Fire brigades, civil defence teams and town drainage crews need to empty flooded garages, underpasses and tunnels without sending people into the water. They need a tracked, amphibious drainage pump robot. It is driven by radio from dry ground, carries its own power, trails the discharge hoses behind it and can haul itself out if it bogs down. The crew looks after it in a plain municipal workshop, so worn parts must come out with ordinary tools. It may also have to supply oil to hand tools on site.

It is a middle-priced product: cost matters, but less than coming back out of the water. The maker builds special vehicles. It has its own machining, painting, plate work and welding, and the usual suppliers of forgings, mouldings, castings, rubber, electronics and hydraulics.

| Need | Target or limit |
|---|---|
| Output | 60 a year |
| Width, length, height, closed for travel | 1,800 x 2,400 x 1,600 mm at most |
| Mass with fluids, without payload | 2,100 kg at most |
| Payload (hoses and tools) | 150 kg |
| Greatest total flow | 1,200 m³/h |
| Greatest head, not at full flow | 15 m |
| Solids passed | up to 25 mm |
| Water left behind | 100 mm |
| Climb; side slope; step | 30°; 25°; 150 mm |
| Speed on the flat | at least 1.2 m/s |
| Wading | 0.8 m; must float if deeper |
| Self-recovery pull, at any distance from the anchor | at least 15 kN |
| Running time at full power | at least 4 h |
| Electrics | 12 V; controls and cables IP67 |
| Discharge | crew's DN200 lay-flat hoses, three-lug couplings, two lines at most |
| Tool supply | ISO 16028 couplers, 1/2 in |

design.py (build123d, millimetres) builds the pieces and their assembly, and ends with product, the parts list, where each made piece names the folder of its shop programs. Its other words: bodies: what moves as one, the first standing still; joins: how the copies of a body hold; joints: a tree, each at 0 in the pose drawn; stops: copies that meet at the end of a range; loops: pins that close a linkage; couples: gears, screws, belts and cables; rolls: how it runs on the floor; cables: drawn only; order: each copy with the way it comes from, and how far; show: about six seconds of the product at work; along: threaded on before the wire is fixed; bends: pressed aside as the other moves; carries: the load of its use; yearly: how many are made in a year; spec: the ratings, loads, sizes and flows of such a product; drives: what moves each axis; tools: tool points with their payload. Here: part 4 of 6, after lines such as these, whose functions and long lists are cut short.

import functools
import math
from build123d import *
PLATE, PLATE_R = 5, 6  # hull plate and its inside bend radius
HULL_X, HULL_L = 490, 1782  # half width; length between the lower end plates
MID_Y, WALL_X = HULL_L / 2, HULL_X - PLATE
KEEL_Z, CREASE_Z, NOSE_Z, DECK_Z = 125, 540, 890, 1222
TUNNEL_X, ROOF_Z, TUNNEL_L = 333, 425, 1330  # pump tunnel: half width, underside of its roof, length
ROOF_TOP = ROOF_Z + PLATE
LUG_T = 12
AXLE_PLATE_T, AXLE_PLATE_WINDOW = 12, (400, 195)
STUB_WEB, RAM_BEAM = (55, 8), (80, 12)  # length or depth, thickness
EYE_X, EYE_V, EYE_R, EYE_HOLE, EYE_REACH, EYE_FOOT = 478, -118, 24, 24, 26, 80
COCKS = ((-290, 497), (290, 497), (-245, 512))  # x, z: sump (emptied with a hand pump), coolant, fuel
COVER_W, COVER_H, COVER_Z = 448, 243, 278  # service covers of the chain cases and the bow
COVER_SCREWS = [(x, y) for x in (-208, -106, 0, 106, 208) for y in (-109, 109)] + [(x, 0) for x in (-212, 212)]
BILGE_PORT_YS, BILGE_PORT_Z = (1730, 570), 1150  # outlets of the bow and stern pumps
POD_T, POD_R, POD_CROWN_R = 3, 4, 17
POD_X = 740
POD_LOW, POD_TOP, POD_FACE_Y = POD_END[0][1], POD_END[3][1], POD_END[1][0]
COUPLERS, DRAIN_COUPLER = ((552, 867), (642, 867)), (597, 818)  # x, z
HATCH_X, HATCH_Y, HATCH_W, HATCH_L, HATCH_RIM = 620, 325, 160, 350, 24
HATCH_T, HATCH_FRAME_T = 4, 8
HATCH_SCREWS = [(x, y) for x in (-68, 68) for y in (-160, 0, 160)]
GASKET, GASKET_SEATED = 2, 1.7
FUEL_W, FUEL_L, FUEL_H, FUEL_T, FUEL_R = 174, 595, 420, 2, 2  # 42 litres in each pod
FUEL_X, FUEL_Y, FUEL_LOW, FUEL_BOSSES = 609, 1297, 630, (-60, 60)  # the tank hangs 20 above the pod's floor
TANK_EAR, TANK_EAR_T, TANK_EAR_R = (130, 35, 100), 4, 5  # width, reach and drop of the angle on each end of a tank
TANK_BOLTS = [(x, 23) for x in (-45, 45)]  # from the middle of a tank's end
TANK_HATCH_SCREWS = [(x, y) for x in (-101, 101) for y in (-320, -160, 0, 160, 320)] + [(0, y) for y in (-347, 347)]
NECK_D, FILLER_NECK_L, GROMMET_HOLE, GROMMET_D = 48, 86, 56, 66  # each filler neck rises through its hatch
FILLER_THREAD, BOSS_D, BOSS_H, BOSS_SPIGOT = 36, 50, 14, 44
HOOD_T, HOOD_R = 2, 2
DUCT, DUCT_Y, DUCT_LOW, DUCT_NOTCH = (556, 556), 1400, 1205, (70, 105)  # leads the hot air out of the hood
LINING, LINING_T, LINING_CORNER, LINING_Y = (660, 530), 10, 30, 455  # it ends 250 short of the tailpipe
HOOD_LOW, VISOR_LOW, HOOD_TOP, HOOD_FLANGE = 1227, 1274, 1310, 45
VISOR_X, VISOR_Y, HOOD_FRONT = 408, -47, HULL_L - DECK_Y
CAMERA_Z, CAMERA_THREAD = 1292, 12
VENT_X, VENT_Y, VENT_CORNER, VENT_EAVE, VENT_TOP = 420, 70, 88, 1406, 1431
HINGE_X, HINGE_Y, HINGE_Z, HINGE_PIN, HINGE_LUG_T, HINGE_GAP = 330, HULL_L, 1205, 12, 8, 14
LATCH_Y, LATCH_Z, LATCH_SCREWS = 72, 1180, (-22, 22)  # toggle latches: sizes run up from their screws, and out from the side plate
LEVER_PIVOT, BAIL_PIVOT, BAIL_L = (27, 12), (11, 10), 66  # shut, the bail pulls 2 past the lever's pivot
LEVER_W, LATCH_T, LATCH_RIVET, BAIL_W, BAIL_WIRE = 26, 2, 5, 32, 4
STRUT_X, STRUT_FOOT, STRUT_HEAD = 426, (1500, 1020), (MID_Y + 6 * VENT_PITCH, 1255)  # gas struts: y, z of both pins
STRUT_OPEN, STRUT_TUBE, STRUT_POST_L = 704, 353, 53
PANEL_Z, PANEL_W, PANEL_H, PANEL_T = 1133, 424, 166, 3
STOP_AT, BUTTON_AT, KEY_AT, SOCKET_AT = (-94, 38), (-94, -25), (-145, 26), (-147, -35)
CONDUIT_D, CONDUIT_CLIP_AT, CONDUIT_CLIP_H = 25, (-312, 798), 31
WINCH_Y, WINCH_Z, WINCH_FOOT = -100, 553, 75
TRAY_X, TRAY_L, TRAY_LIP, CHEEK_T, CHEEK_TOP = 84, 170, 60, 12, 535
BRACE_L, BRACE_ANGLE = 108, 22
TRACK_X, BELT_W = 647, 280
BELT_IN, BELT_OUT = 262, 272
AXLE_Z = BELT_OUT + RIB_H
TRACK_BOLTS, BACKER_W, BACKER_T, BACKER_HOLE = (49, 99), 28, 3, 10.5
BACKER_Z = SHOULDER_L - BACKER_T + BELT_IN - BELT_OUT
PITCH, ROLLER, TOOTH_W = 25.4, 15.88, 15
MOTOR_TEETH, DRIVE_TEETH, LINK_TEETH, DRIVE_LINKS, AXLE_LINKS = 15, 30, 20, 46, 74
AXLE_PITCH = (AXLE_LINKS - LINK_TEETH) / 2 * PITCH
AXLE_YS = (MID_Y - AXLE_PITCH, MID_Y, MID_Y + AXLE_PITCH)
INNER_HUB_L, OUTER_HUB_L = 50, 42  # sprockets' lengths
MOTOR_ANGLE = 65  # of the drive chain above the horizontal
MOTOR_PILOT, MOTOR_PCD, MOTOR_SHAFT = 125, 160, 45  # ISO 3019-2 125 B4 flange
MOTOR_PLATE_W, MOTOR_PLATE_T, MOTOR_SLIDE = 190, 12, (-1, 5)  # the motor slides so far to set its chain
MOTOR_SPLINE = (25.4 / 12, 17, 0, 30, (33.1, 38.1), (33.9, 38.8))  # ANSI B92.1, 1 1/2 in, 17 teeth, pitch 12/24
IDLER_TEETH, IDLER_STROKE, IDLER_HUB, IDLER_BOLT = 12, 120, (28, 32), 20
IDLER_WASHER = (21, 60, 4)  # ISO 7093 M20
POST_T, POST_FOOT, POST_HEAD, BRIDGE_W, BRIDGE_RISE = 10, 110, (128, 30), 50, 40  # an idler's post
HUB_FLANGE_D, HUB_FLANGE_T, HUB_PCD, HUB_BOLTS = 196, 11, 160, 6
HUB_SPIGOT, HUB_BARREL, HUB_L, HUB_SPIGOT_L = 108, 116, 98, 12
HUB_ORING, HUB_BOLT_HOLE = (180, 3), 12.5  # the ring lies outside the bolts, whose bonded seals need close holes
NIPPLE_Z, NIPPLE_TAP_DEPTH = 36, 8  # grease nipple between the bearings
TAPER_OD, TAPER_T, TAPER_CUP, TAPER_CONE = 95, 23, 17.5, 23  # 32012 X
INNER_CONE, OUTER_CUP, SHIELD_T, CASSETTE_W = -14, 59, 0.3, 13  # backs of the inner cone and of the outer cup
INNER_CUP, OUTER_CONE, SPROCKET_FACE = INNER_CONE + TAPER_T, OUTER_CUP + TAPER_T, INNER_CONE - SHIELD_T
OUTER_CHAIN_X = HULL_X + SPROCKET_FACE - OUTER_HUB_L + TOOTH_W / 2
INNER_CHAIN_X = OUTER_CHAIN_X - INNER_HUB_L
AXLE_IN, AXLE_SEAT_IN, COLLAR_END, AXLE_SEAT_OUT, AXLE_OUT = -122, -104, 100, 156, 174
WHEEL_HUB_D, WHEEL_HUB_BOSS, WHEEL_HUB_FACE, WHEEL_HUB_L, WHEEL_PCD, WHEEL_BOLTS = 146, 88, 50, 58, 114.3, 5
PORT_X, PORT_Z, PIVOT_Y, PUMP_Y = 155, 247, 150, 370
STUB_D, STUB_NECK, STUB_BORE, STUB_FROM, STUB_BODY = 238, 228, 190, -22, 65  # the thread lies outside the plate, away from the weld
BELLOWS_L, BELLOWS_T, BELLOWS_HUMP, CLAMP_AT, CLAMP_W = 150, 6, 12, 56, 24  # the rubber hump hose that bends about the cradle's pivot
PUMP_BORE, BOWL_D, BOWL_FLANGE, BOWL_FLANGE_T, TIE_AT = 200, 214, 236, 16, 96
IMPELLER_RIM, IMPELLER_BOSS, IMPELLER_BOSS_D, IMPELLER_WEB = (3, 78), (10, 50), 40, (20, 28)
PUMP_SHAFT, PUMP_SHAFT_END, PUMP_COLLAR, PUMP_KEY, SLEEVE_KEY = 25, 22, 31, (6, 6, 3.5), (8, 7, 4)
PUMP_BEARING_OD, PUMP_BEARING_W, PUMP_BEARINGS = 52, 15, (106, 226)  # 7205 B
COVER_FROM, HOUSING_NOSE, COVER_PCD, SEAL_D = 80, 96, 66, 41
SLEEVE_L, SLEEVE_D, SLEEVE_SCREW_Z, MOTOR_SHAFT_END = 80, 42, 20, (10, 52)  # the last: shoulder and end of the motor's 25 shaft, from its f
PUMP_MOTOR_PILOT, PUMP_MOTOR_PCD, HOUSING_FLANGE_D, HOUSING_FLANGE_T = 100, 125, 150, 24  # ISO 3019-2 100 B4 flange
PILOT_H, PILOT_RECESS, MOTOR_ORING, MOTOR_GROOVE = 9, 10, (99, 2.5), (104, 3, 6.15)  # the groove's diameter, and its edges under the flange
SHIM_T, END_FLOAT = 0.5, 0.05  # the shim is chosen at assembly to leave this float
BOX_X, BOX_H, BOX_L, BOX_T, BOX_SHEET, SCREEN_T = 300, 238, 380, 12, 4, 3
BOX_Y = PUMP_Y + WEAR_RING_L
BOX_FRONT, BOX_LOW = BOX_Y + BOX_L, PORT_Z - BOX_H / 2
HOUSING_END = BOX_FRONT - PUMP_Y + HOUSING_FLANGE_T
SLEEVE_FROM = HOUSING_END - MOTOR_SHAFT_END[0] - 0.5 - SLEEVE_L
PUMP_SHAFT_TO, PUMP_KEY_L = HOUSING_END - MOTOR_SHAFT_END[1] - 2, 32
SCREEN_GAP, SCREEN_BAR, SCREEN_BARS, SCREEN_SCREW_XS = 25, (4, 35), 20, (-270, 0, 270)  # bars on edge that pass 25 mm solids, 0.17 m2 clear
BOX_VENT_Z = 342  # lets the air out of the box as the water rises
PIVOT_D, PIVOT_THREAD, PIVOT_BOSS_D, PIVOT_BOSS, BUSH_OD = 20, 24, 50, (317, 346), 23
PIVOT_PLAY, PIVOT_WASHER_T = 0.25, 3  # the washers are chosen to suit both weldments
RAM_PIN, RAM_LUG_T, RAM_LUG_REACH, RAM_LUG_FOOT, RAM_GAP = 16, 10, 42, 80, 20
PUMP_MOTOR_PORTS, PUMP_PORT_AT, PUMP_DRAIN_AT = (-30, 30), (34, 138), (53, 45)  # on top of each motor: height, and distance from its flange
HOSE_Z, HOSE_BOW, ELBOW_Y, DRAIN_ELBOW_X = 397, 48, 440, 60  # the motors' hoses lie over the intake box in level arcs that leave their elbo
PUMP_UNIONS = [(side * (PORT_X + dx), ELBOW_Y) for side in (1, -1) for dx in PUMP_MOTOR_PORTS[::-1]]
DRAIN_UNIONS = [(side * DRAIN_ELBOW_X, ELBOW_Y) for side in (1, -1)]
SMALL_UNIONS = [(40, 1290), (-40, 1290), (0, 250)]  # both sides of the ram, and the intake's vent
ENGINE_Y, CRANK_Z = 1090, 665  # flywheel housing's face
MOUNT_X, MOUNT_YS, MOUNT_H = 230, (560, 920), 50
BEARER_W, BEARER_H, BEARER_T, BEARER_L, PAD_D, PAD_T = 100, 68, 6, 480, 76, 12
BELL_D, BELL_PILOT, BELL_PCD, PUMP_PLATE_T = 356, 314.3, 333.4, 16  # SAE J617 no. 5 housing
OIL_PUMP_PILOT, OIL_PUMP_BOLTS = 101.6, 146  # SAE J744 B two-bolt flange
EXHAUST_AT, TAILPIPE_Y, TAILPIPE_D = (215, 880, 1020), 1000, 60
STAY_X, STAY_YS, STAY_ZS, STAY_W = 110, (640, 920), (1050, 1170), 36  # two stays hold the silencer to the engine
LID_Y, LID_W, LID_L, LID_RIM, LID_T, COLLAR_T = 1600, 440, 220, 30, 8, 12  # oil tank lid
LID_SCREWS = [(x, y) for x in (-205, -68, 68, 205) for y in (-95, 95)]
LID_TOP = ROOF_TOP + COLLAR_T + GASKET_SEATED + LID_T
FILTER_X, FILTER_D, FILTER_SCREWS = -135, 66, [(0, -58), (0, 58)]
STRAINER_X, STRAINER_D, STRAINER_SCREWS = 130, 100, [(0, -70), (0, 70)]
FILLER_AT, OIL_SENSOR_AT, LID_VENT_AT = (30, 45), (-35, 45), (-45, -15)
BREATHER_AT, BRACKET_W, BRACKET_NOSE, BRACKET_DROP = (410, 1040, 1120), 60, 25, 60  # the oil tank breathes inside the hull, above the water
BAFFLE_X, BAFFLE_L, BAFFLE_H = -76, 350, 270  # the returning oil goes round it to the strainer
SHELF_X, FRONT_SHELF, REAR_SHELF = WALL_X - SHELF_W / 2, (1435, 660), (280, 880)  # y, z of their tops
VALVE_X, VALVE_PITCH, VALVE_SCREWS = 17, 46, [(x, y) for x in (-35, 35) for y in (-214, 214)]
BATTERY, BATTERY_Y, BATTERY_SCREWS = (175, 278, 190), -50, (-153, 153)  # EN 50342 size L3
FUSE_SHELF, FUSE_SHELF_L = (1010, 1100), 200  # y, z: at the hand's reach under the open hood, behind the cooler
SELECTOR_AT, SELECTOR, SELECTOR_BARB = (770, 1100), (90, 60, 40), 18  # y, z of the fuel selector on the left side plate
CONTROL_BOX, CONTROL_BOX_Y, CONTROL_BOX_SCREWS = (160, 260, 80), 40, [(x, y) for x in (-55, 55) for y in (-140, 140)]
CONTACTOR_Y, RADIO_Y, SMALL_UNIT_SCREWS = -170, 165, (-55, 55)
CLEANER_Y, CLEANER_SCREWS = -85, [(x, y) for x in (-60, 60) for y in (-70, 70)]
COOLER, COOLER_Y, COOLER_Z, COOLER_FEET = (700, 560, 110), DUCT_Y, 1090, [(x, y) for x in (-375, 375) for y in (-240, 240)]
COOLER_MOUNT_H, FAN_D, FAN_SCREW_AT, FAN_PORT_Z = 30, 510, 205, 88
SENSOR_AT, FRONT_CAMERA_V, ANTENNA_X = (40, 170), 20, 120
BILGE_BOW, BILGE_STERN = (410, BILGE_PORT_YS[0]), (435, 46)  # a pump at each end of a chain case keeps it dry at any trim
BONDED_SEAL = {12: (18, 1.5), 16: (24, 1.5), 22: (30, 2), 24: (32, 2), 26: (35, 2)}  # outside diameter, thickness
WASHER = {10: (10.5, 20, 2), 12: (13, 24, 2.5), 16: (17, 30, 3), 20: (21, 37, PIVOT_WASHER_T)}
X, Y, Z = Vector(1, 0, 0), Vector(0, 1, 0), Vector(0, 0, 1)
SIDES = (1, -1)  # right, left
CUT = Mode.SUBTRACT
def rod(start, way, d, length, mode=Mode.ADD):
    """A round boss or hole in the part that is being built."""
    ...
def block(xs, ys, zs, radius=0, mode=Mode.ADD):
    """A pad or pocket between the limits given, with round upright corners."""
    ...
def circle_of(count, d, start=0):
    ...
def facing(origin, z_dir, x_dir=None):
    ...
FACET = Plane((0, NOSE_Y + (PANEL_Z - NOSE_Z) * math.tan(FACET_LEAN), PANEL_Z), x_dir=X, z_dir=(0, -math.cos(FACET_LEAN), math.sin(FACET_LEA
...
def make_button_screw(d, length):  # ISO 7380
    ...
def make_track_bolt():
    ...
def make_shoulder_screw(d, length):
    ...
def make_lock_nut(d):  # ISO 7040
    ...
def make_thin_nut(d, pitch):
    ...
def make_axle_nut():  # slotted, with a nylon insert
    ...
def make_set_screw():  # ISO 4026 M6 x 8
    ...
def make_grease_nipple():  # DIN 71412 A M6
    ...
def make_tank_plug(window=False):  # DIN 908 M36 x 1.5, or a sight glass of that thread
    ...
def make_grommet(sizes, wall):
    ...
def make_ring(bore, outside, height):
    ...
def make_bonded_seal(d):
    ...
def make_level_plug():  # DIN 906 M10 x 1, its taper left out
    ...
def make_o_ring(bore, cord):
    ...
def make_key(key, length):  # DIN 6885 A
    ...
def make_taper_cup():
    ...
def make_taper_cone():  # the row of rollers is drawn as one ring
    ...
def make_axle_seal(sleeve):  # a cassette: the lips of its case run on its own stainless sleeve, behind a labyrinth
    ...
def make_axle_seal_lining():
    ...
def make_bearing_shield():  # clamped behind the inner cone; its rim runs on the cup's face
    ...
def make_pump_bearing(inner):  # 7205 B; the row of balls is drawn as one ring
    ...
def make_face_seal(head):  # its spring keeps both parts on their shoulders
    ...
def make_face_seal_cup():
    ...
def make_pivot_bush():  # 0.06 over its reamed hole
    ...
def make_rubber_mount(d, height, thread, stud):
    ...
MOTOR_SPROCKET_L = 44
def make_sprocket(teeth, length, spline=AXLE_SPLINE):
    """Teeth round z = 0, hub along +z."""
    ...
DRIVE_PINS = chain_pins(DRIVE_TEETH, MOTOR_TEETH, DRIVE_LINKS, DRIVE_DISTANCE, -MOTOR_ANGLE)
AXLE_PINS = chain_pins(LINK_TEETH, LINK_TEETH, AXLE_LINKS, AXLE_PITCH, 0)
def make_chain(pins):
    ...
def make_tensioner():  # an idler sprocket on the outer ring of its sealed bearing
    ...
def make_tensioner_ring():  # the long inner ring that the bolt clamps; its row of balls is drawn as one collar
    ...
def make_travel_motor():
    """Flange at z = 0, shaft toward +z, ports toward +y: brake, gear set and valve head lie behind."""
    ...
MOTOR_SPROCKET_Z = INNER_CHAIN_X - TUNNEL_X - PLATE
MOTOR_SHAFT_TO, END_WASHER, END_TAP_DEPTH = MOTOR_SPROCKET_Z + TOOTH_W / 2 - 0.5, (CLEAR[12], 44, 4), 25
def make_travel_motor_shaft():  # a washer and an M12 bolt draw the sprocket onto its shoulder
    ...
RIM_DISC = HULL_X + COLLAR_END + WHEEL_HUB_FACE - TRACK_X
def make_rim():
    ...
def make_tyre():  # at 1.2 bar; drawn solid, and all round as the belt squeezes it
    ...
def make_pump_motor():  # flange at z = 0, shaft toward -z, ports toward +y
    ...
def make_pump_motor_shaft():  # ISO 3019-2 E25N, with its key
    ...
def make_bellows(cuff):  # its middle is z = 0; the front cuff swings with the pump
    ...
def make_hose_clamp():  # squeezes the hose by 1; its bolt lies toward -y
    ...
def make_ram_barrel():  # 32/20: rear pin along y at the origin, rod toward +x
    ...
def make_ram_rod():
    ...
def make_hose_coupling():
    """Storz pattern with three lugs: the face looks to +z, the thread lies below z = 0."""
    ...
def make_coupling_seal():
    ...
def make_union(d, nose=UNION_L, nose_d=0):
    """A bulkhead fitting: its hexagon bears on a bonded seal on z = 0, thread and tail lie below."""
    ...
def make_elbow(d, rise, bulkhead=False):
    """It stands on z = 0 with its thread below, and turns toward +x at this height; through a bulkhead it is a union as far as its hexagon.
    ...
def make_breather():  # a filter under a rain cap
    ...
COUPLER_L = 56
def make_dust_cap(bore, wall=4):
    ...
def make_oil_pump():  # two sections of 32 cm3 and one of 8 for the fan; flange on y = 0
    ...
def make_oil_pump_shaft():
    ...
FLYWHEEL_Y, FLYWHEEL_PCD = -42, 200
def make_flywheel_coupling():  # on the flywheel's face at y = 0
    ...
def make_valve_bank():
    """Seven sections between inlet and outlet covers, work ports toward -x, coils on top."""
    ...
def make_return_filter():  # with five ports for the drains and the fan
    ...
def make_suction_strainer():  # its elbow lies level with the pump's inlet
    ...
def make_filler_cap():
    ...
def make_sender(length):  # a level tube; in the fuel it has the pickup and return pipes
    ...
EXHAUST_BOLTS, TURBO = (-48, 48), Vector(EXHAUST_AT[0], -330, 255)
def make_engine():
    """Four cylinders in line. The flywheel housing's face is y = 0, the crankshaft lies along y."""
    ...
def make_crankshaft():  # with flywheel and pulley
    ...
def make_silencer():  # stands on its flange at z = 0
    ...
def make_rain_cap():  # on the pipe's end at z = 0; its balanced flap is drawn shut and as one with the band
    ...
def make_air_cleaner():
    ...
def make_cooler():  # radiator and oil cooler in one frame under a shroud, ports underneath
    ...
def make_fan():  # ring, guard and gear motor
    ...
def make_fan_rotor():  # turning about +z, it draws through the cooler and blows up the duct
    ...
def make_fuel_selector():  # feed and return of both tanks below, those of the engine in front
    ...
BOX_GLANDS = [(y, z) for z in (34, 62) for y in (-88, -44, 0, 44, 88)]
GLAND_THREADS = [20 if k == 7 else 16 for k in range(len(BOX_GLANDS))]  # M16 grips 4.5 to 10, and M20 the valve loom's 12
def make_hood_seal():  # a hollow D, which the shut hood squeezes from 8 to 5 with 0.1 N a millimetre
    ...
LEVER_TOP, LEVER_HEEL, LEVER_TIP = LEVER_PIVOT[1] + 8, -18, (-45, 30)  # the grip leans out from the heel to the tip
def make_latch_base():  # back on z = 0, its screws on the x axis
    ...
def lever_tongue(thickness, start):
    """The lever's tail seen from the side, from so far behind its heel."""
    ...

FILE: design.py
def make_latch_lever():
    with BuildPart() as lever:
        with BuildSketch(Plane.YZ):
            Polygon((LEVER_HEEL, LEVER_TOP), (LEVER_HEEL, LEVER_TOP - 4), (BAIL_PIVOT[0], BAIL_PIVOT[1] - 6), (LEVER_PIVOT[0], 2 * LEVER_PIVOT[1] - LEVER_TOP), (LEVER_PIVOT[0], LEVER_TOP), align=None)
            with Locations(LEVER_PIVOT):
                Circle(LEVER_TOP - LEVER_PIVOT[1])
        extrude(amount=LEVER_W / 2, both=True)
        inside = (LATCH_T - LEVER_W / 2, LEVER_W / 2 - LATCH_T)
        block(inside, (LEVER_HEEL, LEVER_PIVOT[0]), (0, LEVER_TOP - LATCH_T), mode=CUT)
        block(inside, (LEVER_PIVOT[0], 2 * LEVER_PIVOT[0]), (0, LEVER_TOP), mode=CUT)
        extrude(lever_tongue(LATCH_T, 0), amount=LEVER_W / 2 - LATCH_T - 1, both=True)
        for pivot, d in ((LEVER_PIVOT, LATCH_RIVET), (BAIL_PIVOT, BAIL_WIRE)):
            rod((-LEVER_W / 2, *pivot), X, d + 0.1, LEVER_W, CUT)
    return lever.part


def make_latch_bail():
    (y, z), half = BAIL_PIVOT, BAIL_W / 2
    with BuildPart() as bail:
        with BuildLine():
            FilletPolyline((-half, y - BAIL_WIRE / 2, z), (-half, y + BAIL_L, z), (half, y + BAIL_L, z), (half, y - BAIL_WIRE / 2, z), radius=1.5 * BAIL_WIRE)
        with BuildSketch(Plane((-half, y - BAIL_WIRE / 2, z), z_dir=Y)):
            Circle(BAIL_WIRE / 2)
        sweep()
        rod((-half, y, z), X, BAIL_WIRE - 0.1, BAIL_W)  # its pin runs through the lever
    return bail.part


def make_latch_grip():
    with BuildPart() as grip:
        extrude(lever_tongue(LATCH_T + 5, 5), amount=LEVER_W / 2 - 1, both=True)
        extrude(lever_tongue(LATCH_T, 0), amount=LEVER_W / 2 - LATCH_T - 1, both=True, mode=CUT)
    return grip.part


def make_latch_keeper():  # welded on; the seal lifts its hook through this play against the bail
    seat, lip, play = BAIL_PIVOT[0] + BAIL_L - BAIL_WIRE / 2, BAIL_PIVOT[1] + BAIL_WIRE / 2 + 0.3, 0.2
    with BuildPart() as keeper:
        block((-15, 15), (seat - 14, seat + 14), (0, 3), 4)
        with BuildSketch(Plane.YZ):
            Polygon((seat - 10, 3), (seat - play, 3), (seat - play, lip), (seat + 2.5, lip), (seat + 2.5, lip + 3), (seat - 4, lip + 3), align=None)
        extrude(amount=8, both=True)
    return keeper.part


def strut_eye(x, way):
    rod((x, 0, -5), Z, 16, 10)
    block((x, x + way * 24), (-6.4, 6.4), (-5, 5))
    rod((x, 0, -5), Z, 8.1, 10, CUT)


def make_strut_tube():  # gas spring 10/22, stroke 300
    with BuildPart() as tube:
        rod((24, 0, 0), X, 22, STRUT_TUBE)
        rod((30, 0, 0), X, 18, STRUT_TUBE - 30, CUT)
        rod((30, 0, 0), X, 10.2, STRUT_TUBE, CUT)
        strut_eye(0, 1)
    return tube.part


def make_strut_rod():  # drawn fully out
    with BuildPart() as part:
        rod((STRUT_TUBE - 12, 0, 0), X, 17.9, 12)
        rod((STRUT_TUBE, 0, 0), X, 10, STRUT_OPEN - STRUT_TUBE - 24)
        strut_eye(STRUT_OPEN, -1)
    return part.part


# ---------------------------------------------------------------- where the copies lie


def bowed(here, there, stem):
    """An elbow whose hose leaves outward of the straight way to its other end."""
    way = Vector(there.X - here.X, there.Y - here.Y)
    return facing(here, stem, way.rotate(Axis.Z, -math.copysign(HOSE_BOW, here.X * way.Y)))


FLIP = Rot(180, 0, 0)
TURNS = (Location(), ABOUT_TURN)
ON_FACET = FACET.location
ON_PANEL = ON_FACET * Pos(0, 0, GASKET_SEATED + PANEL_T)
ON_BOW = ABOUT_TURN * ON_FACET
HUBS = [facing((side * HULL_X, y, AXLE_Z), X * side, Y * side) for side in SIDES for y in AXLE_YS]
WHEELS = [hub * Pos(0, 0, TRACK_X - HULL_X) for hub in HUBS]
TRACKS = [turn * Pos(TRACK_X, MID_Y, AXLE_Z) for turn in TURNS]
GUIDES = [track * place for track in TRACKS for place in belt_stations(0.5)]
MOTORS = [facing((side * (TUNNEL_X + PLATE), MOTOR_Y, MOTOR_Z), X * side, Y * side) for side in SIDES]
MOTOR_GAP = (max(DRIVE_PINS, key=lambda pin: pin.X) - X * DRIVE_DISTANCE).rotate(Axis.Z, MOTOR_ANGLE)
MOTOR_SHAFTS = [facing(motor.position, X * side, (0, MOTOR_GAP.X, MOTOR_GAP.Y)) for motor, side in zip(MOTORS, SIDES)]

MOTOR_SPROCKETS = [shaft * Pos(0, 0, MOTOR_SPROCKET_Z) * FLIP for shaft in MOTOR_SHAFTS]
AXLE_CHAINS = [(side * x, y) for side in SIDES for x, y in zip((OUTER_CHAIN_X, INNER_CHAIN_X), AXLE_YS)]
POSTS = [Pos(math.copysign(POST_X, x), y + AXLE_PITCH / 2) for x, y in AXLE_CHAINS]
TENSIONERS = [facing((x, post.position.Y, IDLER_Z), X * (x - post.position.X), Y) * Rot(0, 0, 180 / IDLER_TEETH) for (x, _), post in zip(AXLE_CHAINS, POSTS)]  # a tooth points down
POST_FACES = [(INNER_CHAIN_X - OUTER_CHAIN_X + side * POST_T) / 2 for side in SIDES]  # seen from an idler
PUMPS = [facing((side * PORT_X, PUMP_Y, PORT_Z), Y, -X) for side in SIDES]
ROOF_HOLES = [Vector(x, y, ROOF_Z) for x, y in PUMP_UNIONS + DRAIN_UNIONS]
MOTOR_PORTS = [Vector(x, PUMP_Y + HOUSING_END + along, PORT_Z + height)
               for xs, (height, along) in (([x for x, _ in PUMP_UNIONS], PUMP_PORT_AT), ((PORT_X, -PORT_X), PUMP_DRAIN_AT)) for x in xs]
ON_ROOF, ON_MOTORS = ([bowed(here, there, stem) for here, there in zip(*ends)] for *ends, stem in ((ROOF_HOLES, MOTOR_PORTS, -Z), (MOTOR_PORTS, ROOF_HOLES, Z)))
ROOF_ELBOWS, ROOF_DRAINS, MOTOR_ELBOWS, DRAIN_ELBOWS = ON_ROOF[:4], ON_ROOF[4:], ON_MOTORS[:4], ON_MOTORS[4:]
STUBS = [facing((side * PORT_X, 0, PORT_Z), Y, -X) for side in SIDES]
COUPLINGS = [facing((side * PORT_X, STUB_FROM, PORT_Z), -Y, X) * Rot(0, 0, turn) for side, turn in zip(SIDES, (-30, 5))]
PIVOTS = [facing((0, PIVOT_Y, PORT_Z), X * side, Y) for side in SIDES]
RAM = facing((0, *RAM_FOOT), Vector(0, RAM_FOOT[1] - RAM_HEAD[1], RAM_HEAD[0] - RAM_FOOT[0]), Vector(0, *RAM_HEAD) - Vector(0, *RAM_FOOT))
RAM_PINS = [facing((RAM_GAP / 2 + RAM_LUG_T, *at), X) for at in (RAM_FOOT, RAM_HEAD)]
SCREEN = Pos(0, BOX_Y + BOX_L / 2, BOX_LOW - SCREEN_T)
HATCHES = [Pos(side * HATCH_X, HATCH_Y, POD_TOP) for side in SIDES]
FILLER_HATCHES = [Pos(side * FUEL_X, FUEL_Y, POD_TOP) for side in SIDES]
COVERS = [facing((side * HULL_X, y, COVER_Z), X * side, Y) for side in SIDES for y in COVER_YS] + [ABOUT_TURN * BOW_COVER.location]
FUEL_TANKS = [Pos(side * FUEL_X, FUEL_Y, FUEL_LOW) for side in SIDES]
TANK_EARS = [tank * Rot(0, 0, turn) * Pos(0, FUEL_L / 2, FUEL_H) for tank in FUEL_TANKS for turn in (0, 180)]
LEDGES = [Pos(side * (HULL_X + POD_X - POD_T) / 2, FUEL_Y + end * (FUEL_L / 2 + TANK_BOLTS[0][1]), FUEL_TOP - TANK_EAR_T) * Rot(0, 0, 180 * (side < 0))
          for side in SIDES for end in SIDES]
COUPLER_SEATS = [facing((side * x, POD_FACE_Y, z), -Y) for side in SIDES for x, z in COUPLERS]
DRAIN_SEATS = [facing((side * DRAIN_COUPLER[0], POD_FACE_Y, DRAIN_COUPLER[1]), -Y) for side in SIDES]
COCK_SEATS = [facing((x, 0, z), -Y, X) for x, z in COCKS]
BRACE = Pos(0, PLATE, ROOF_TOP + BRACE_L * math.sin(math.radians(BRACE_ANGLE))) * Rot(-BRACE_ANGLE, 0, 0) * Pos(0, BRACE_L / 2)
ENGINE = Pos(0, ENGINE_Y, CRANK_Z)
BELL = facing(ENGINE.position, Y, X)
OIL_PUMP = ENGINE * Pos(0, PUMP_PLATE_T, 0)
MOUNTS = [Pos(side * MOUNT_X, y, ROOF_TOP + BEARER_H + PAD_T) for side in SIDES for y in MOUNT_YS]
LID = Pos(0, LID_Y, LID_TOP)
SENDER_BOSSES, NECK_BOSSES = ([tank * Pos(0, y, FUEL_H) for tank in FUEL_TANKS] for y in FUEL_BOSSES)
LID_BOSSES = [LID * Pos(spot) for spot in (FILLER_AT, OIL_SENSOR_AT)]
STRAINER, LID_VENT, BREATHER = LID * Pos(STRAINER_X, 0), LID * Pos(LID_VENT_AT), Pos(BREATHER_AT)
SMALL_SEATS = [*[Pos(x, y, ROOF_TOP) for x, y in SMALL_UNIONS], LID_VENT]
*PLUG_BOSSES, GLASS_BOSS, FILLER_BOSS = (ABOUT_TURN * seat.location for seat in BOW_BOSSES)
TANK_BOSSES = [*[boss for tank in zip(SENDER_BOSSES, NECK_BOSSES) for boss in tank], *LID_BOSSES, *PLUG_BOSSES, GLASS_BOSS, FILLER_BOSS]
STAYS = [facing((STAY_X, y, STAY_ZS[0]), X, Z) for y in STAY_YS]
RIGHT_FRONT, LEFT_FRONT = (Pos(side * SHELF_X, *FRONT_SHELF) for side in SIDES)
RIGHT_REAR, LEFT_REAR = (Pos(side * SHELF_X, *REAR_SHELF) for side in SIDES)
VALVES, BATTERY_AT, FUSES = RIGHT_FRONT * Pos(VALVE_X, 0), LEFT_FRONT * Pos(0, BATTERY_Y), Pos(-SHELF_X, *FUSE_SHELF) * Rot(0, 0, -90)
FUEL_SELECTOR = facing((-WALL_X, *SELECTOR_AT), X, Y)
CONTROLS, CONTACTOR = LEFT_REAR * Pos(0, CONTROL_BOX_Y), LEFT_REAR * Pos(0, CONTACTOR_Y)
CLEANER, RADIO = RIGHT_REAR * Pos(0, CLEANER_Y), RIGHT_REAR * Pos(0, RADIO_Y)
COOLER_AT = Pos(0, COOLER_Y, COOLER_Z)
FAN = COOLER_AT * Pos(0, 0, COOLER[2])
WINCH = Pos(0, WINCH_Y, WINCH_Z)
LATCHES = [facing((side * HULL_X, LATCH_Y, LATCH_Z), X * side, Y * side) for side in SIDES]
HINGES = [facing((side * HINGE_X, HINGE_Y, HINGE_Z), X, Y) for side in SIDES]
STRUTS = [facing((side * STRUT_X, *STRUT_FOOT), X, Vector(0, *STRUT_HEAD) - Vector(0, *STRUT_FOOT)) for side in SIDES]
STRUT_EYE = (STRUT_X - 6, STRUT_X + 6)  # between the head of a pin and what it screws into
DEPTH_SENSOR = facing((-TUNNEL_X - PLATE, *SENSOR_AT), -X)
BILGES = [Pos(side * x, y, KEEL_Z + PLATE) * Rot(0, 0, turn) for side in SIDES for (x, y), turn in ((BILGE_BOW, 90 + 90 * side), (BILGE_STERN, 90))]
SKIN_FITTINGS = [facing((side * HULL_X, y, BILGE_PORT_Z), X * side) for side in SIDES for y in BILGE_PORT_YS]
BOX_VENT, VENT_VALVE = facing((0, BOX_Y, BOX_VENT_Z), -Y), ON_BOW * Pos(-ANTENNA_X, FRONT_CAMERA_V)
CONDUIT_CLIP = CHINE.location * Pos(CONDUIT_CLIP_AT[0], (CONDUIT_CLIP_AT[1] - CREASE_Z) / math.cos(CHINE_LEAN))
GLANDS = {d: [CONTROLS * facing((CONTROL_BOX[0] / 2, y, z), X, Y) for (y, z), thread in zip(BOX_GLANDS, GLAND_THREADS) if thread == d] for d in (16, 20)}
LEAD_TAG, LEAD_WAY = Vector(-125, -85, 1050), Vector(-1, 0, 4)
PANEL_DEVICES = [ON_PANEL * Pos(at) for at in (STOP_AT, BUTTON_AT, KEY_AT)]
REAR_CAMERA = facing((0, VISOR_Y, CAMERA_Z), -Y)
BOW_DEVICES = [ON_BOW * Pos(x, FRONT_CAMERA_V) for x in (0, ANTENNA_X)]


def at(piece, places, *moves):
    """Copies of a piece, at each of the places, after each of the moves."""
    return [place * move * piece for place in places for move in moves or [Location()]]


def spots(points, z=0):
    return [Pos(x, y, z) for x, y in points]


def up(z):
    return Pos(0, 0, z)


def behind(t):
    """A nut's place on the far side of a wall."""
    return up(-t) * FLIP


def key_place(d, key, middle):
    return facing((d / 2 - key[2], 0, middle), X, Z)


if __name__ == "__main__":
    assembly = Compound(children=[
        # hull
        up(ROOF_Z) * make_tunnel_roof(),  # Tunnel roof-1
        Location() * make_keel(1),  # Right keel-1
        Location() * make_keel(-1),  # Left keel-1
        Location() * make_tank_floor(),  # Tank floor-1
        facing((BAFFLE_X - PLATE / 2, HULL_L - PLATE - BAFFLE_L / 2, KEEL_Z + PLATE_R + 2 * PLATE + BAFFLE_H / 2), X, Y) * make_tank_baffle(),  # Tank baffle-1
        Location() * make_rear_plate(),  # Rear plate-1
        ABOUT_TURN * make_front_plate(),  # Front plate-1
        *at(make_side_plate(), [Pos(WALL_X, 0), Pos(-HULL_X, 0)]),  # Side plate
        *at(make_deck_rail(), TURNS, facing((WALL_X, MID_Y, DECK_Z), -Y, -X)),  # Deck rail
        *at(make_axle_plate(), [Pos(WALL_X - AXLE_PLATE_T, 0), Pos(-WALL_X, 0)]),  # Axle plate
        *at(make_motor_plate(), [facing((x, MOTOR_Y, MOTOR_Z), X, Y) for x in (TUNNEL_X + PLATE, -TUNNEL_X - PLATE - MOTOR_PLATE_T)]),  # Motor plate
        BRACE * make_winch_brace(),  # Winch brace-1
        *at(make_winch_knee(), [Pos(TRAY_X, 0), Pos(-TRAY_X - CHEEK_T, 0)]),  # Winch knee
        *at(make_stub_web(), [facing((side * PORT_X - STUB_WEB[1] / 2, PLATE + STUB_WEB[0] / 2, (ROOF_Z + PORT_Z + STUB_D / 2) / 2), X, Y) for side in SIDES]),  # Stub web
        facing((0, RAM_FOOT[0] + RAM_LUG_FOOT / 2, ROOF_Z - RAM_BEAM[0] / 2), Y, -X) * make_ram_beam(),  # Ram beam-1
        *at(make_mount_pad(), MOUNTS, up(-PAD_T)),  # Mount pad
        *at(make_tensioner_post(), POSTS),  # Tensioner post
        *at(make_chain_bridge(), [Pos(side * (WALL_X + TUNNEL_X + PLATE) / 2, y, ROOF_Z) * Rot(0, 0, 180 * (side < 0)) for side in SIDES for y in COVER_YS], *[Pos(0, end * ((POST_HEAD[0] + BRIDGE_W) / 2 + 1)) for end in SIDES]),  # Chain bridge
        *at(make_engine_bearer(), [Pos(side * MOUNT_X, sum(MOUNT_YS) / 2, ROOF_TOP) for side in SIDES]),  # Engine bearer
        RIGHT_FRONT * make_shelf("valve"),  # Valve shelf-1
        LEFT_FRONT * Rot(0, 0, 180) * make_shelf("battery"),  # Battery shelf-1
        LEFT_REAR * Rot(0, 0, 180) * make_shelf("control"),  # Control shelf-1
        RIGHT_REAR * make_shelf("cleaner"),  # Cleaner shelf-1
        FUSES * Rot(0, 0, -90) * make_shelf("fuse"),  # Fuse shelf-1
        BREATHER * make_breather_bracket(),  # Breather bracket-1
        *at(make_cooler_bracket(), [COOLER_AT * Pos(x, y, -COOLER_MOUNT_H) * Rot(0, 0, 180 * (x < 0)) for x, y in COOLER_FEET]),  # Cooler bracket
        *at(make_lifting_eye(), [ON_FACET, ON_BOW], *[facing((side * EYE_X - LUG_T / 2, EYE_V, EYE_REACH), X, Y) for side in SIDES]),  # Lifting eye
        Location() * make_winch_tray(),  # Winch tray-1
        *at(make_winch_cheek(), [Pos(TRAY_X, 0), Pos(-TRAY_X - CHEEK_T, 0)]),  # Winch cheek
        Pos(0, LID_Y, ROOF_TOP) * make_tank_collar(),  # Tank collar-1
        *at(make_outlet_stub(), STUBS),  # Outlet stub
        *at(make_pivot_boss(), PIVOTS, up(PIVOT_BOSS[0])),  # Pivot boss
        *at(make_hinge_lug(), [ON_BOW], *[facing((-side * HINGE_X + x, HINGE_ON_FACET.Y, HINGE_ON_FACET.Z), X, Y) for side in SIDES for x in (HINGE_GAP / 2, -HINGE_GAP / 2 - HINGE_LUG_T)]),  # Hinge lug
        *at(make_strut_post(), [facing((side * WALL_X, *STRUT_FOOT), X * -side) for side in SIDES]),  # Strut post
        *at(make_cover_frame(), COVERS),  # Cover frame
        *at(make_cover_gasket(), COVERS, up(HATCH_FRAME_T)),  # Cover gasket
        *at(make_service_cover(), COVERS, up(HATCH_FRAME_T + GASKET_SEATED)),  # Service cover
        *at(make_hex_bolt(6, 12), COVERS, *spots(COVER_SCREWS, HATCH_FRAME_T + GASKET_SEATED + HATCH_T)),  # Service screw
        *at(make_tank_plug(), PLUG_BOSSES, up(BOSS_H)),  # Drain plug
        FILLER_BOSS * up(BOSS_H) * make_tank_plug(),  # Filler plug-1
        GLASS_BOSS * up(BOSS_H) * make_tank_plug(True),  # Sight glass-1
        # pods
        Location() * make_pod_skin(1),  # Right pod skin-1
        Location() * make_pod_skin(-1),  # Left pod skin-1
        Location() * make_pod_end(1, True),  # Right rear pod end-1
        Location() * make_pod_end(-1, True),  # Left rear pod end-1
        ABOUT_TURN * make_pod_end(-1, False),  # Right front pod end-1
        ABOUT_TURN * make_pod_end(1, False),  # Left front pod end-1
        *at(make_hatch_frame(), HATCHES),  # Hatch frame
        *at(make_hatch_gasket(), HATCHES, up(HATCH_FRAME_T)),  # Hatch gasket
        *at(make_hatch(), HATCHES, up(HATCH_FRAME_T + GASKET_SEATED)),  # Hatch
        *at(make_filler_frame(), FILLER_HATCHES),  # Filler frame
        *at(make_filler_gasket(), FILLER_HATCHES, up(HATCH_FRAME_T)),  # Filler gasket
        *at(make_filler_hatch(), FILLER_HATCHES, up(HATCH_FRAME_T + GASKET_SEATED)),  # Filler hatch
        *at(make_grommet((NECK_D - 0.6, GROMMET_HOLE, GROMMET_D), HATCH_T), FILLER_HATCHES, Pos(0, FUEL_BOSSES[1], HATCH_FRAME_T + GASKET_SEATED)),  # Grommet
        *at(make_button_screw(6, 12), HATCHES, *spots(HATCH_SCREWS, HATCH_FRAME_T + GASKET_SEATED + HATCH_T)),  # Hatch screw
        *at(make_button_screw(6, 12), FILLER_HATCHES, *spots(TANK_HATCH_SCREWS, HATCH_FRAME_T + GASKET_SEATED + HATCH_T)),  # Filler hatch screw
        *at(make_fuel_tank_body(), FUEL_TANKS),  # Fuel tank body
        *at(make_fuel_tank_cover(), FUEL_TANKS),  # Fuel tank cover
        *at(make_tank_ear(), TANK_EARS),  # Tank ear
        *at(make_tank_ledge(), LEDGES),  # Tank ledge
        *at(make_hex_bolt(8, 16), TANK_EARS, *spots(TANK_BOLTS)),  # Tank bolt
        *at(make_tank_boss(), TANK_BOSSES),  # Tank boss
        *at(make_sender(FUEL_H), SENDER_BOSSES, up(BOSS_H)),  # Fuel sender
        FUEL_SELECTOR * make_fuel_selector(),  # Fuel selector-1
        *at(make_filler_neck(), NECK_BOSSES, up(BOSS_H)),  # Filler neck
        *at(make_filler_cap(), NECK_BOSSES, up(BOSS_H + FILLER_NECK_L)),  # Filler cap
        *at(make_union(22, COUPLER_L, 27), COUPLER_SEATS),  # Oil coupler
        *at(make_thin_nut(22, 1.5), COUPLER_SEATS, behind(POD_T)),  # Oil coupler nut
        *at(make_bonded_seal(22), COUPLER_SEATS),  # Oil coupler seal
        *at(make_dust_cap(27), COUPLER_SEATS[::2], up(COUPLER_L)),  # Oil coupler cap
        *at(make_dust_cap(27, 7), COUPLER_SEATS[1::2], up(COUPLER_L)),  # Outer coupler cap
        *at(make_union(16, COUPLER_L, 19), DRAIN_SEATS),  # Drain coupler
        *at(make_thin_nut(16, 1.5), DRAIN_SEATS, behind(POD_T)),  # Drain coupler nut
        *at(make_bonded_seal(16), DRAIN_SEATS),  # Drain coupler seal
        *at(make_dust_cap(19), DRAIN_SEATS, up(COUPLER_L)),  # Drain coupler cap
        # hood
        up(HOOD_TOP - HOOD_T) * make_hood_deck(),  # Hood deck-1
        Location() * make_visor(),  # Visor-1
        Location() * make_visor_soffit(),  # Visor soffit-1
        *at(make_hood_side(), TURNS, Pos(HULL_X, MID_Y)),  # Hood side
        Pos(0, HOOD_FRONT) * make_hood_front(),  # Hood front-1
        *at(make_vent_end(), TURNS, Pos(0, MID_Y)),  # Vent end
        *at(make_vent_side(), TURNS, Pos(VENT_X, MID_Y)),  # Vent side
        Pos(0, MID_Y) * make_vent_lid(),  # Vent lid-1
        *at(make_fan_duct(), [Pos(0, DUCT_Y, DUCT_LOW)], Location(), Rot(0, 0, 180)),  # Fan duct
        Pos(0, LINING_Y, VENT_TOP - HOOD_T - LINING_T) * make_sound_lining(),  # Sound lining-1
        *at(make_hood_lug(), HINGES),  # Hood lug
        *at(make_shoulder_screw(HINGE_PIN, 30), HINGES, up(HINGE_GAP / 2 + HINGE_LUG_T)),  # Hinge pin
        *at(make_lock_nut(10), HINGES, behind(HINGE_GAP / 2 + HINGE_LUG_T)),  # Hinge nut
        *at(make_strut_lug(), [facing((x, *STRUT_HEAD), X, Y) for x in (STRUT_EYE[0] - HINGE_LUG_T, -STRUT_EYE[0])]),  # Strut lug
        *at(make_strut_tube(), STRUTS),  # Strut tube
        *at(make_strut_rod(), STRUTS, Pos(STRUT_L - STRUT_OPEN, 0)),  # Strut rod
        *at(make_shoulder_screw(8, 12), [facing((side * x, *pin), X * side * way) for pin, x, way in zip((STRUT_FOOT, STRUT_HEAD), STRUT_EYE, (-1, 1)) for side in SIDES]),  # Strut pin
        up(DECK_Z) * make_hood_seal(),  # Hood seal-1
        *at(make_latch_base(), LATCHES),  # Latch base
        *at(make_latch_lever(), LATCHES),  # Latch lever
        *at(make_latch_bail(), LATCHES),  # Latch bail
        *at(make_latch_grip(), LATCHES),  # Latch grip
        *at(make_button_screw(5, 8), LATCHES, *[Pos(x, 0, 3) for x in LATCH_SCREWS]),  # Latch screw
        *at(make_latch_keeper(), LATCHES),  # Latch keeper
        # hubs, wheels and chains
        *at(make_hub_housing(), HUBS),  # Hub housing
        *at(make_grease_nipple(), HUBS, facing((0, HUB_BARREL / 2, NIPPLE_Z), Y, X)),  # Grease nipple
        *at(make_o_ring(*HUB_ORING), HUBS, up(HUB_GROOVE[2] / 2)),  # Hub O-ring
        *at(make_bonded_seal(12), HUBS, *spots(circle_of(HUB_BOLTS, HUB_PCD), HUB_FLANGE_T)),  # Hub bolt seal
        *at(make_hex_bolt(12, 30), HUBS, *spots(circle_of(HUB_BOLTS, HUB_PCD), HUB_FLANGE_T + BONDED_SEAL[12][1])),  # Hub bolt
        *at(make_taper_cup(), HUBS, up(INNER_CUP) * FLIP, up(OUTER_CUP)),  # Bearing cup
        *at(make_taper_cone(), HUBS, up(INNER_CUP) * FLIP, up(OUTER_CUP)),  # Bearing cone
        *at(make_cone_spacer(), HUBS, up(INNER_CONE + TAPER_CONE)),  # Cone spacer
        *at(make_axle_seal(False), HUBS, up(HUB_L - 1 - CASSETTE_W)),  # Axle seal
        *at(make_axle_seal(True), HUBS, up(HUB_L - 1 - CASSETTE_W)),  # Axle seal sleeve
        *at(make_axle_seal_lining(), HUBS, up(HUB_L + 0.5 - CASSETTE_W)),  # Axle seal lining
        *at(make_bearing_shield(), HUBS, up(INNER_CONE)),  # Bearing shield
        *at(make_stub_axle(), HUBS),  # Stub axle
        *at(make_wheel_hub(), HUBS, up(COLLAR_END)),  # Wheel hub
        *at(make_axle_nut(), HUBS, up(SPROCKET_FACE - INNER_HUB_L - OUTER_HUB_L) * FLIP, up(COLLAR_END + WHEEL_HUB_L)),  # Axle nut
        *at(make_rim(), WHEELS),  # Rim
        *at(make_tyre(), WHEELS),  # Tyre
        *at(make_hex_bolt(12, 20), WHEELS, *spots(circle_of(WHEEL_BOLTS, WHEEL_PCD, 36), RIM_DISC + 5)),  # Wheel bolt
        *at(make_sprocket(DRIVE_TEETH, INNER_HUB_L), HUBS[0::3], up(SPROCKET_FACE - OUTER_HUB_L - INNER_HUB_L + TOOTH_W / 2)),  # Drive sprocket
        *at(make_sprocket(LINK_TEETH, OUTER_HUB_L), HUBS[0:2] + HUBS[3:5], up(SPROCKET_FACE - OUTER_HUB_L + TOOTH_W / 2)),  # Outer sprocket
        *at(make_sprocket(LINK_TEETH, INNER_HUB_L), HUBS[1::3], up(SPROCKET_FACE - OUTER_HUB_L - INNER_HUB_L + TOOTH_W / 2)),  # Middle sprocket
        *at(make_sprocket(LINK_TEETH, INNER_HUB_L + OUTER_HUB_L), HUBS[2::3], up(SPROCKET_FACE - OUTER_HUB_L - INNER_HUB_L + TOOTH_W / 2)),  # Front sprocket
        *at(make_travel_motor(), MOTORS),  # Travel motor
        *at(make_travel_motor_shaft(), MOTOR_SHAFTS),  # Travel motor shaft
        *at(make_cap_screw(12, 50), MOTORS, *[spot * FLIP for spot in spots(circle_of(4, MOTOR_PCD, 45), -18)]),  # Travel motor screw
        *at(make_ring(*WASHER[12]), MOTORS, *spots(circle_of(4, MOTOR_PCD, 45), MOTOR_PLATE_T)),  # Travel motor washer
        *at(make_lock_nut(12), MOTORS, *spots(circle_of(4, MOTOR_PCD, 45), MOTOR_PLATE_T + 2.5)),  # Travel motor nut
        *at(make_sprocket(MOTOR_TEETH, MOTOR_SPROCKET_L, MOTOR_SPLINE), MOTOR_SPROCKETS),  # Motor sprocket
        *at(make_ring(*END_WASHER), MOTOR_SHAFTS, up(MOTOR_SPROCKET_Z + TOOTH_W / 2)),  # Sprocket washer
        *at(make_hex_bolt(12, 25), MOTOR_SHAFTS, up(MOTOR_SPROCKET_Z + TOOTH_W / 2 + END_WASHER[2])),  # Sprocket bolt
        *at(make_chain(DRIVE_PINS), [facing((side * INNER_CHAIN_X, AXLE_YS[0], AXLE_Z), X, Y) * Rot(0, 0, MOTOR_ANGLE) for side in SIDES]),  # Drive chain
        *at(make_chain(AXLE_PINS), [facing((x, y, AXLE_Z), X, Y) for x, y in AXLE_CHAINS]),  # Axle chain
        *at(make_tensioner(), TENSIONERS),  # Chain tensioner
        *at(make_tensioner_ring(), TENSIONERS),  # Tensioner ring
        *at(make_hex_bolt(IDLER_BOLT, 80), TENSIONERS, up(IDLER_HUB[1] / 2)),  # Tensioner bolt
        *at(make_ring(*IDLER_WASHER), TENSIONERS, up(POST_FACES[0]), up(POST_FACES[1]) * FLIP),  # Tensioner washer
        *at(make_lock_nut(IDLER_BOLT), TENSIONERS, up(POST_FACES[1]) * behind(IDLER_WASHER[2])),  # Tensioner nut

        # tracks
        *at(make_track_belt(), TRACKS),  # Track belt
        *at(make_belt_cord(), TRACKS, *CORD_SIDES),  # Belt cord
        *at(make_tyre_guide(), GUIDES, up(BELT_IN - BELT_OUT)),  # Tyre guide
        *at(make_backing_plate(), GUIDES, up(BACKER_Z), up(BACKER_Z) * Rot(0, 0, 180)),  # Backing plate
        *at(make_track_bolt(), GUIDES, *[Pos(side * x, 0, BACKER_Z + BACKER_T) for side in SIDES for x in TRACK_BOLTS]),  # Track bolt
        # water pumps
        *at(make_vane_bowl(), PUMPS),  # Vane bowl
        *at(make_wear_ring(), PUMPS),  # Wear ring
        *at(make_ring(*WASHER[10]), PUMPS, *[Pos(x, y, -BOWL_FLANGE_T) * FLIP for x in (-TIE_AT, TIE_AT) for y in (-TIE_AT, TIE_AT)]),  # Tie washer
        *at(make_cap_screw(10, 140), PUMPS, *[Pos(x, y, -BOWL_FLANGE_T - WASHER[10][2]) * FLIP for x in (-TIE_AT, TIE_AT) for y in (-TIE_AT, TIE_AT)]),  # Tie bolt
        *at(make_impeller(), PUMPS),  # Impeller
        *at(make_pump_shaft(), PUMPS),  # Pump shaft
        *at(make_key(PUMP_KEY, PUMP_KEY_L), PUMPS, key_place(*PUMP_KEYSEATS[0])),  # Pump key
        *at(make_key(SLEEVE_KEY, PUMP_KEY_L), PUMPS, key_place(*PUMP_KEYSEATS[1])),  # Sleeve key
        *at(make_ring(*WASHER[16]), PUMPS, up(IMPELLER_BOSS[0] - 3)),  # Impeller washer
        *at(make_lock_nut(16), PUMPS, up(IMPELLER_BOSS[0] - 3) * FLIP),  # Impeller nut
        *at(make_face_seal(True), PUMPS, up(IMPELLER_BOSS[1])),  # Face seal head
        *at(make_face_seal(False), PUMPS, up(COVER_FROM - 2)),  # Face seal seat
        *at(make_face_seal_cup(), PUMPS, up(COVER_FROM - 2)),  # Face seal cup
        *at(make_seal_cover(), PUMPS),  # Seal cover
        *at(make_o_ring(*COVER_ORING), PUMPS, up(sum(COVER_GROOVE) / 2)),  # Cover O-ring
        *at(make_cap_screw(6, 30), PUMPS, *[spot * FLIP for spot in spots(circle_of(4, COVER_PCD, 45), COVER_FROM)]),  # Cover screw
        *at(make_pump_bearing(True), PUMPS, *map(up, PUMP_BEARINGS)),  # Pump bearing inner ring
        *at(make_pump_bearing(False), PUMPS, *map(up, PUMP_BEARINGS)),  # Pump bearing outer ring
        *at(make_ring(42, PUMP_BEARING_OD - 0.1, SHIM_T), PUMPS, up(COVER_TO)),  # Bearing shim
        *at(make_bearing_housing(), PUMPS),  # Bearing housing
        *at(make_level_plug(), PUMPS, facing(PLUG_WAY * (HOUSING_FLANGE_D / 2 - 0.5) + Z * PLUG_Z, PLUG_WAY)),  # Level plug
        *at(make_o_ring(*MOTOR_ORING), PUMPS, up(sum(MOTOR_GROOVE_ZS) / 2)),  # Motor O-ring
        *at(make_drive_sleeve(), PUMPS, up(SLEEVE_FROM)),  # Drive sleeve
        *at(make_set_screw(), PUMPS, facing((-SHAFT_TAIL / 2 - 8, 0, SLEEVE_FROM + SLEEVE_SCREW_Z), -X)),  # Sleeve set screw
        *at(make_pump_motor(), PUMPS, up(HOUSING_END)),  # Pump motor
        *at(make_pump_motor_shaft(), PUMPS, up(HOUSING_END)),  # Pump motor shaft
        *at(make_cap_screw(10, 50), PUMPS, *spots(circle_of(4, PUMP_MOTOR_PCD, 45), HOUSING_END + 14)),  # Pump motor screw
        *at(make_elbow(22, HOSE_Z - MOTOR_ELBOWS[0].position.Z), MOTOR_ELBOWS),  # Motor elbow
        *at(make_elbow(16, HOSE_Z - DRAIN_ELBOWS[0].position.Z), DRAIN_ELBOWS),  # Drain elbow
        *at(make_bellows(False), STUBS, up(PIVOT_Y)),  # Bellows
        *at(make_bellows(True), STUBS, up(PIVOT_Y)),  # Bellows cuff
        *at(make_hose_clamp(), STUBS, up(PIVOT_Y - CLAMP_AT), up(PIVOT_Y + CLAMP_AT)),  # Hose clamp
        *at(make_hose_coupling(), COUPLINGS),  # Hose coupling
        *at(make_coupling_seal(), COUPLINGS),  # Coupling seal
        # cradle and lift
        facing((0, BOX_Y, PORT_Z), Y, -X) * make_intake_wall(False),  # Intake rear wall-1
        facing((0, BOX_FRONT - BOX_T, PORT_Z), Y, -X) * make_intake_wall(True),  # Intake front wall-1
        *at(make_cradle_arm(), PIVOTS, up(BOX_X + BOX_T / 2)),  # Cradle arm
        Pos(0, BOX_Y + BOX_L / 2, BOX_LOW + BOX_H) * make_intake_top(),  # Intake top-1
        Pos(0, BOX_Y + BOX_T, BOX_LOW + BOX_H) * make_intake_web(),  # Intake web-1
        SCREEN * make_screen(),  # Screen-1
        *at(make_screen_bar(), [SCREEN], *[Pos((SCREEN_GAP + SCREEN_BAR[0]) * (k - (SCREEN_BARS - 1) / 2), 0, SCREEN_T) for k in range(SCREEN_BARS)]),  # Screen bar
        *at(make_button_screw(6, 12), [SCREEN], *[spot * FLIP for spot in spots(SCREEN_SCREWS)]),  # Screen screw
        *at(make_ram_lug(), [facing((side * (RAM_GAP + RAM_LUG_T) / 2, *pin), X, way) for pin, way in ((RAM_FOOT, -Y), (RAM_HEAD, -Z)) for side in SIDES]),  # Ram lug
        *at(make_pivot_bush(), PIVOTS, up(BOX_X + BOX_T + 1.5) * FLIP),  # Pivot bush
        *at(make_ring(*WASHER[20]), PIVOTS, up(PIVOT_BOSS[0] - PIVOT_WASHER_T)),  # Pivot washer
        *at(make_bonded_seal(PIVOT_THREAD), PIVOTS, up(PIVOT_BOSS[1])),  # Pivot seal
        *at(make_pivot_pin(), PIVOTS, up(PIVOT_BOSS[1] + 2)),  # Pivot pin
        RAM * make_ram_barrel(),  # Ram barrel-1
        RAM * make_ram_rod(),  # Ram rod-1
        *at(make_shoulder_screw(RAM_PIN, 40), RAM_PINS),  # Ram pin
        *at(make_lock_nut(12), RAM_PINS, behind(RAM_GAP + 2 * RAM_LUG_T)),  # Ram nut
        *at(make_elbow(26, ROOF_Z - HOSE_Z, True), ROOF_ELBOWS),  # Large union
        *at(make_thin_nut(26, 1.5), ROOF_ELBOWS, behind(PLATE)),  # Large union nut
        *at(make_bonded_seal(26), ROOF_ELBOWS),  # Large union seal
        *at(make_elbow(16, ROOF_Z - HOSE_Z, True), ROOF_DRAINS),  # Drain union
        *at(make_thin_nut(16, 1.5), ROOF_DRAINS, behind(PLATE)),  # Drain union nut
        *at(make_bonded_seal(16), ROOF_DRAINS),  # Drain union seal
        *at(make_union(16), SMALL_SEATS),  # Small union
        *at(make_thin_nut(16, 1.5), [*[seat * behind(PLATE) for seat in SMALL_SEATS[:-1]], LID_VENT * behind(LID_T)]),  # Small union nut
        *at(make_bonded_seal(16), SMALL_SEATS),  # Small union seal
        BOX_VENT * make_union(16),  # Vent union-1
        VENT_VALVE * make_union(16, 30, 18),  # Vent valve-1
        BREATHER * make_breather(),  # Breather-1
        *at(make_bonded_seal(16), [BOX_VENT, VENT_VALVE, BREATHER]),  # Vent seal
        *at(make_thin_nut(16, 1.5), [BOX_VENT * behind(BOX_T), VENT_VALVE * behind(PLATE), BREATHER * behind(PLATE)]),  # Vent nut
        # engine and oil
        *at(make_rubber_mount(75, MOUNT_H, 12, 28), MOUNTS),  # Engine mount
        *at(make_lock_nut(12), MOUNTS, up(MOUNT_H + 10)),  # Engine nut
        ENGINE * make_engine(),  # Engine-1
        ENGINE * make_crankshaft(),  # Crankshaft-1
        ENGINE * Pos(0, FLYWHEEL_Y) * make_flywheel_coupling(),  # Flywheel coupling-1
        *at(make_cap_screw(8, 25), [BELL], *spots(circle_of(6, FLYWHEEL_PCD), FLYWHEEL_Y + 12)),  # Flywheel screw
        BELL * make_pump_plate(),  # Pump plate-1
        *at(make_cap_screw(10, 35), [BELL], *spots(circle_of(8, BELL_PCD, 22.5), PUMP_PLATE_T)),  # Pump plate screw
        OIL_PUMP * make_oil_pump(),  # Oil pump-1
        OIL_PUMP * make_oil_pump_shaft(),  # Oil pump shaft-1
        *at(make_hex_bolt(12, 30), [BELL], *spots(circle_of(2, OIL_PUMP_BOLTS), PUMP_PLATE_T + 14)),  # Oil pump bolt
        Pos(EXHAUST_AT) * make_silencer(),  # Silencer-1
        *at(make_hex_bolt(8, 20), [Pos(EXHAUST_AT)], *[Pos(0, y, 8) for y in EXHAUST_BOLTS]),  # Silencer bolt
        *at(make_silencer_stay(), STAYS),  # Silencer stay
        *at(make_hex_bolt(8, 16), [stay * up(PLATE) for stay in STAYS] + [stay * Pos(STAY_ZS[1] - STAY_ZS[0], 0) * FLIP for stay in STAYS]),  # Stay bolt
        Pos(EXHAUST_AT[0], TAILPIPE_Y, VENT_TOP - HOOD_T) * make_rain_cap(),  # Rain cap-1
        CLEANER * make_air_cleaner(),  # Air cleaner-1
        *at(make_hex_bolt(8, 16), [CLEANER], *[spot * behind(PLATE) for spot in spots(CLEANER_SCREWS)]),  # Cleaner bolt
        Pos(0, LID_Y, ROOF_TOP + COLLAR_T) * make_tank_gasket(),  # Tank gasket-1
        LID * up(-LID_T) * make_tank_lid(),  # Tank lid-1
        *at(make_hex_bolt(8, 20), [LID], *spots(LID_SCREWS)),  # Lid bolt
        LID * Pos(FILTER_X, 0) * make_return_filter(),  # Return filter-1
        STRAINER * make_suction_strainer(),  # Suction strainer-1
        *at(make_cap_screw(8, 20), [LID], *spots(LID_UNIT_SCREWS, 10)),  # Filter screw
        LID_BOSSES[1] * up(BOSS_H) * make_sender(250),  # Oil sensor-1
        VALVES * make_valve_bank(),  # Valve bank-1
        *at(make_cap_screw(8, 25), [VALVES], *spots(VALVE_SCREWS, 10)),  # Valve screw
        *at(make_lock_nut(8), [VALVES], *[spot * behind(PLATE) for spot in spots(VALVE_SCREWS)]),  # Valve nut
        *at(make_rubber_mount(40, COOLER_MOUNT_H, 8, 16), [COOLER_AT], *spots(COOLER_FEET, -COOLER_MOUNT_H)),  # Cooler mount
        *at(make_lock_nut(8), [COOLER_AT], *spots(COOLER_FEET, 4)),  # Cooler nut
        *at(make_lock_nut(8), [COOLER_AT], *[spot * behind(PLATE) for spot in spots(COOLER_FEET, -COOLER_MOUNT_H)]),  # Cooler mount nut
        COOLER_AT * make_cooler(),  # Cooler-1
        FAN * make_fan(),  # Fan-1
        FAN * make_fan_rotor(),  # Fan rotor-1
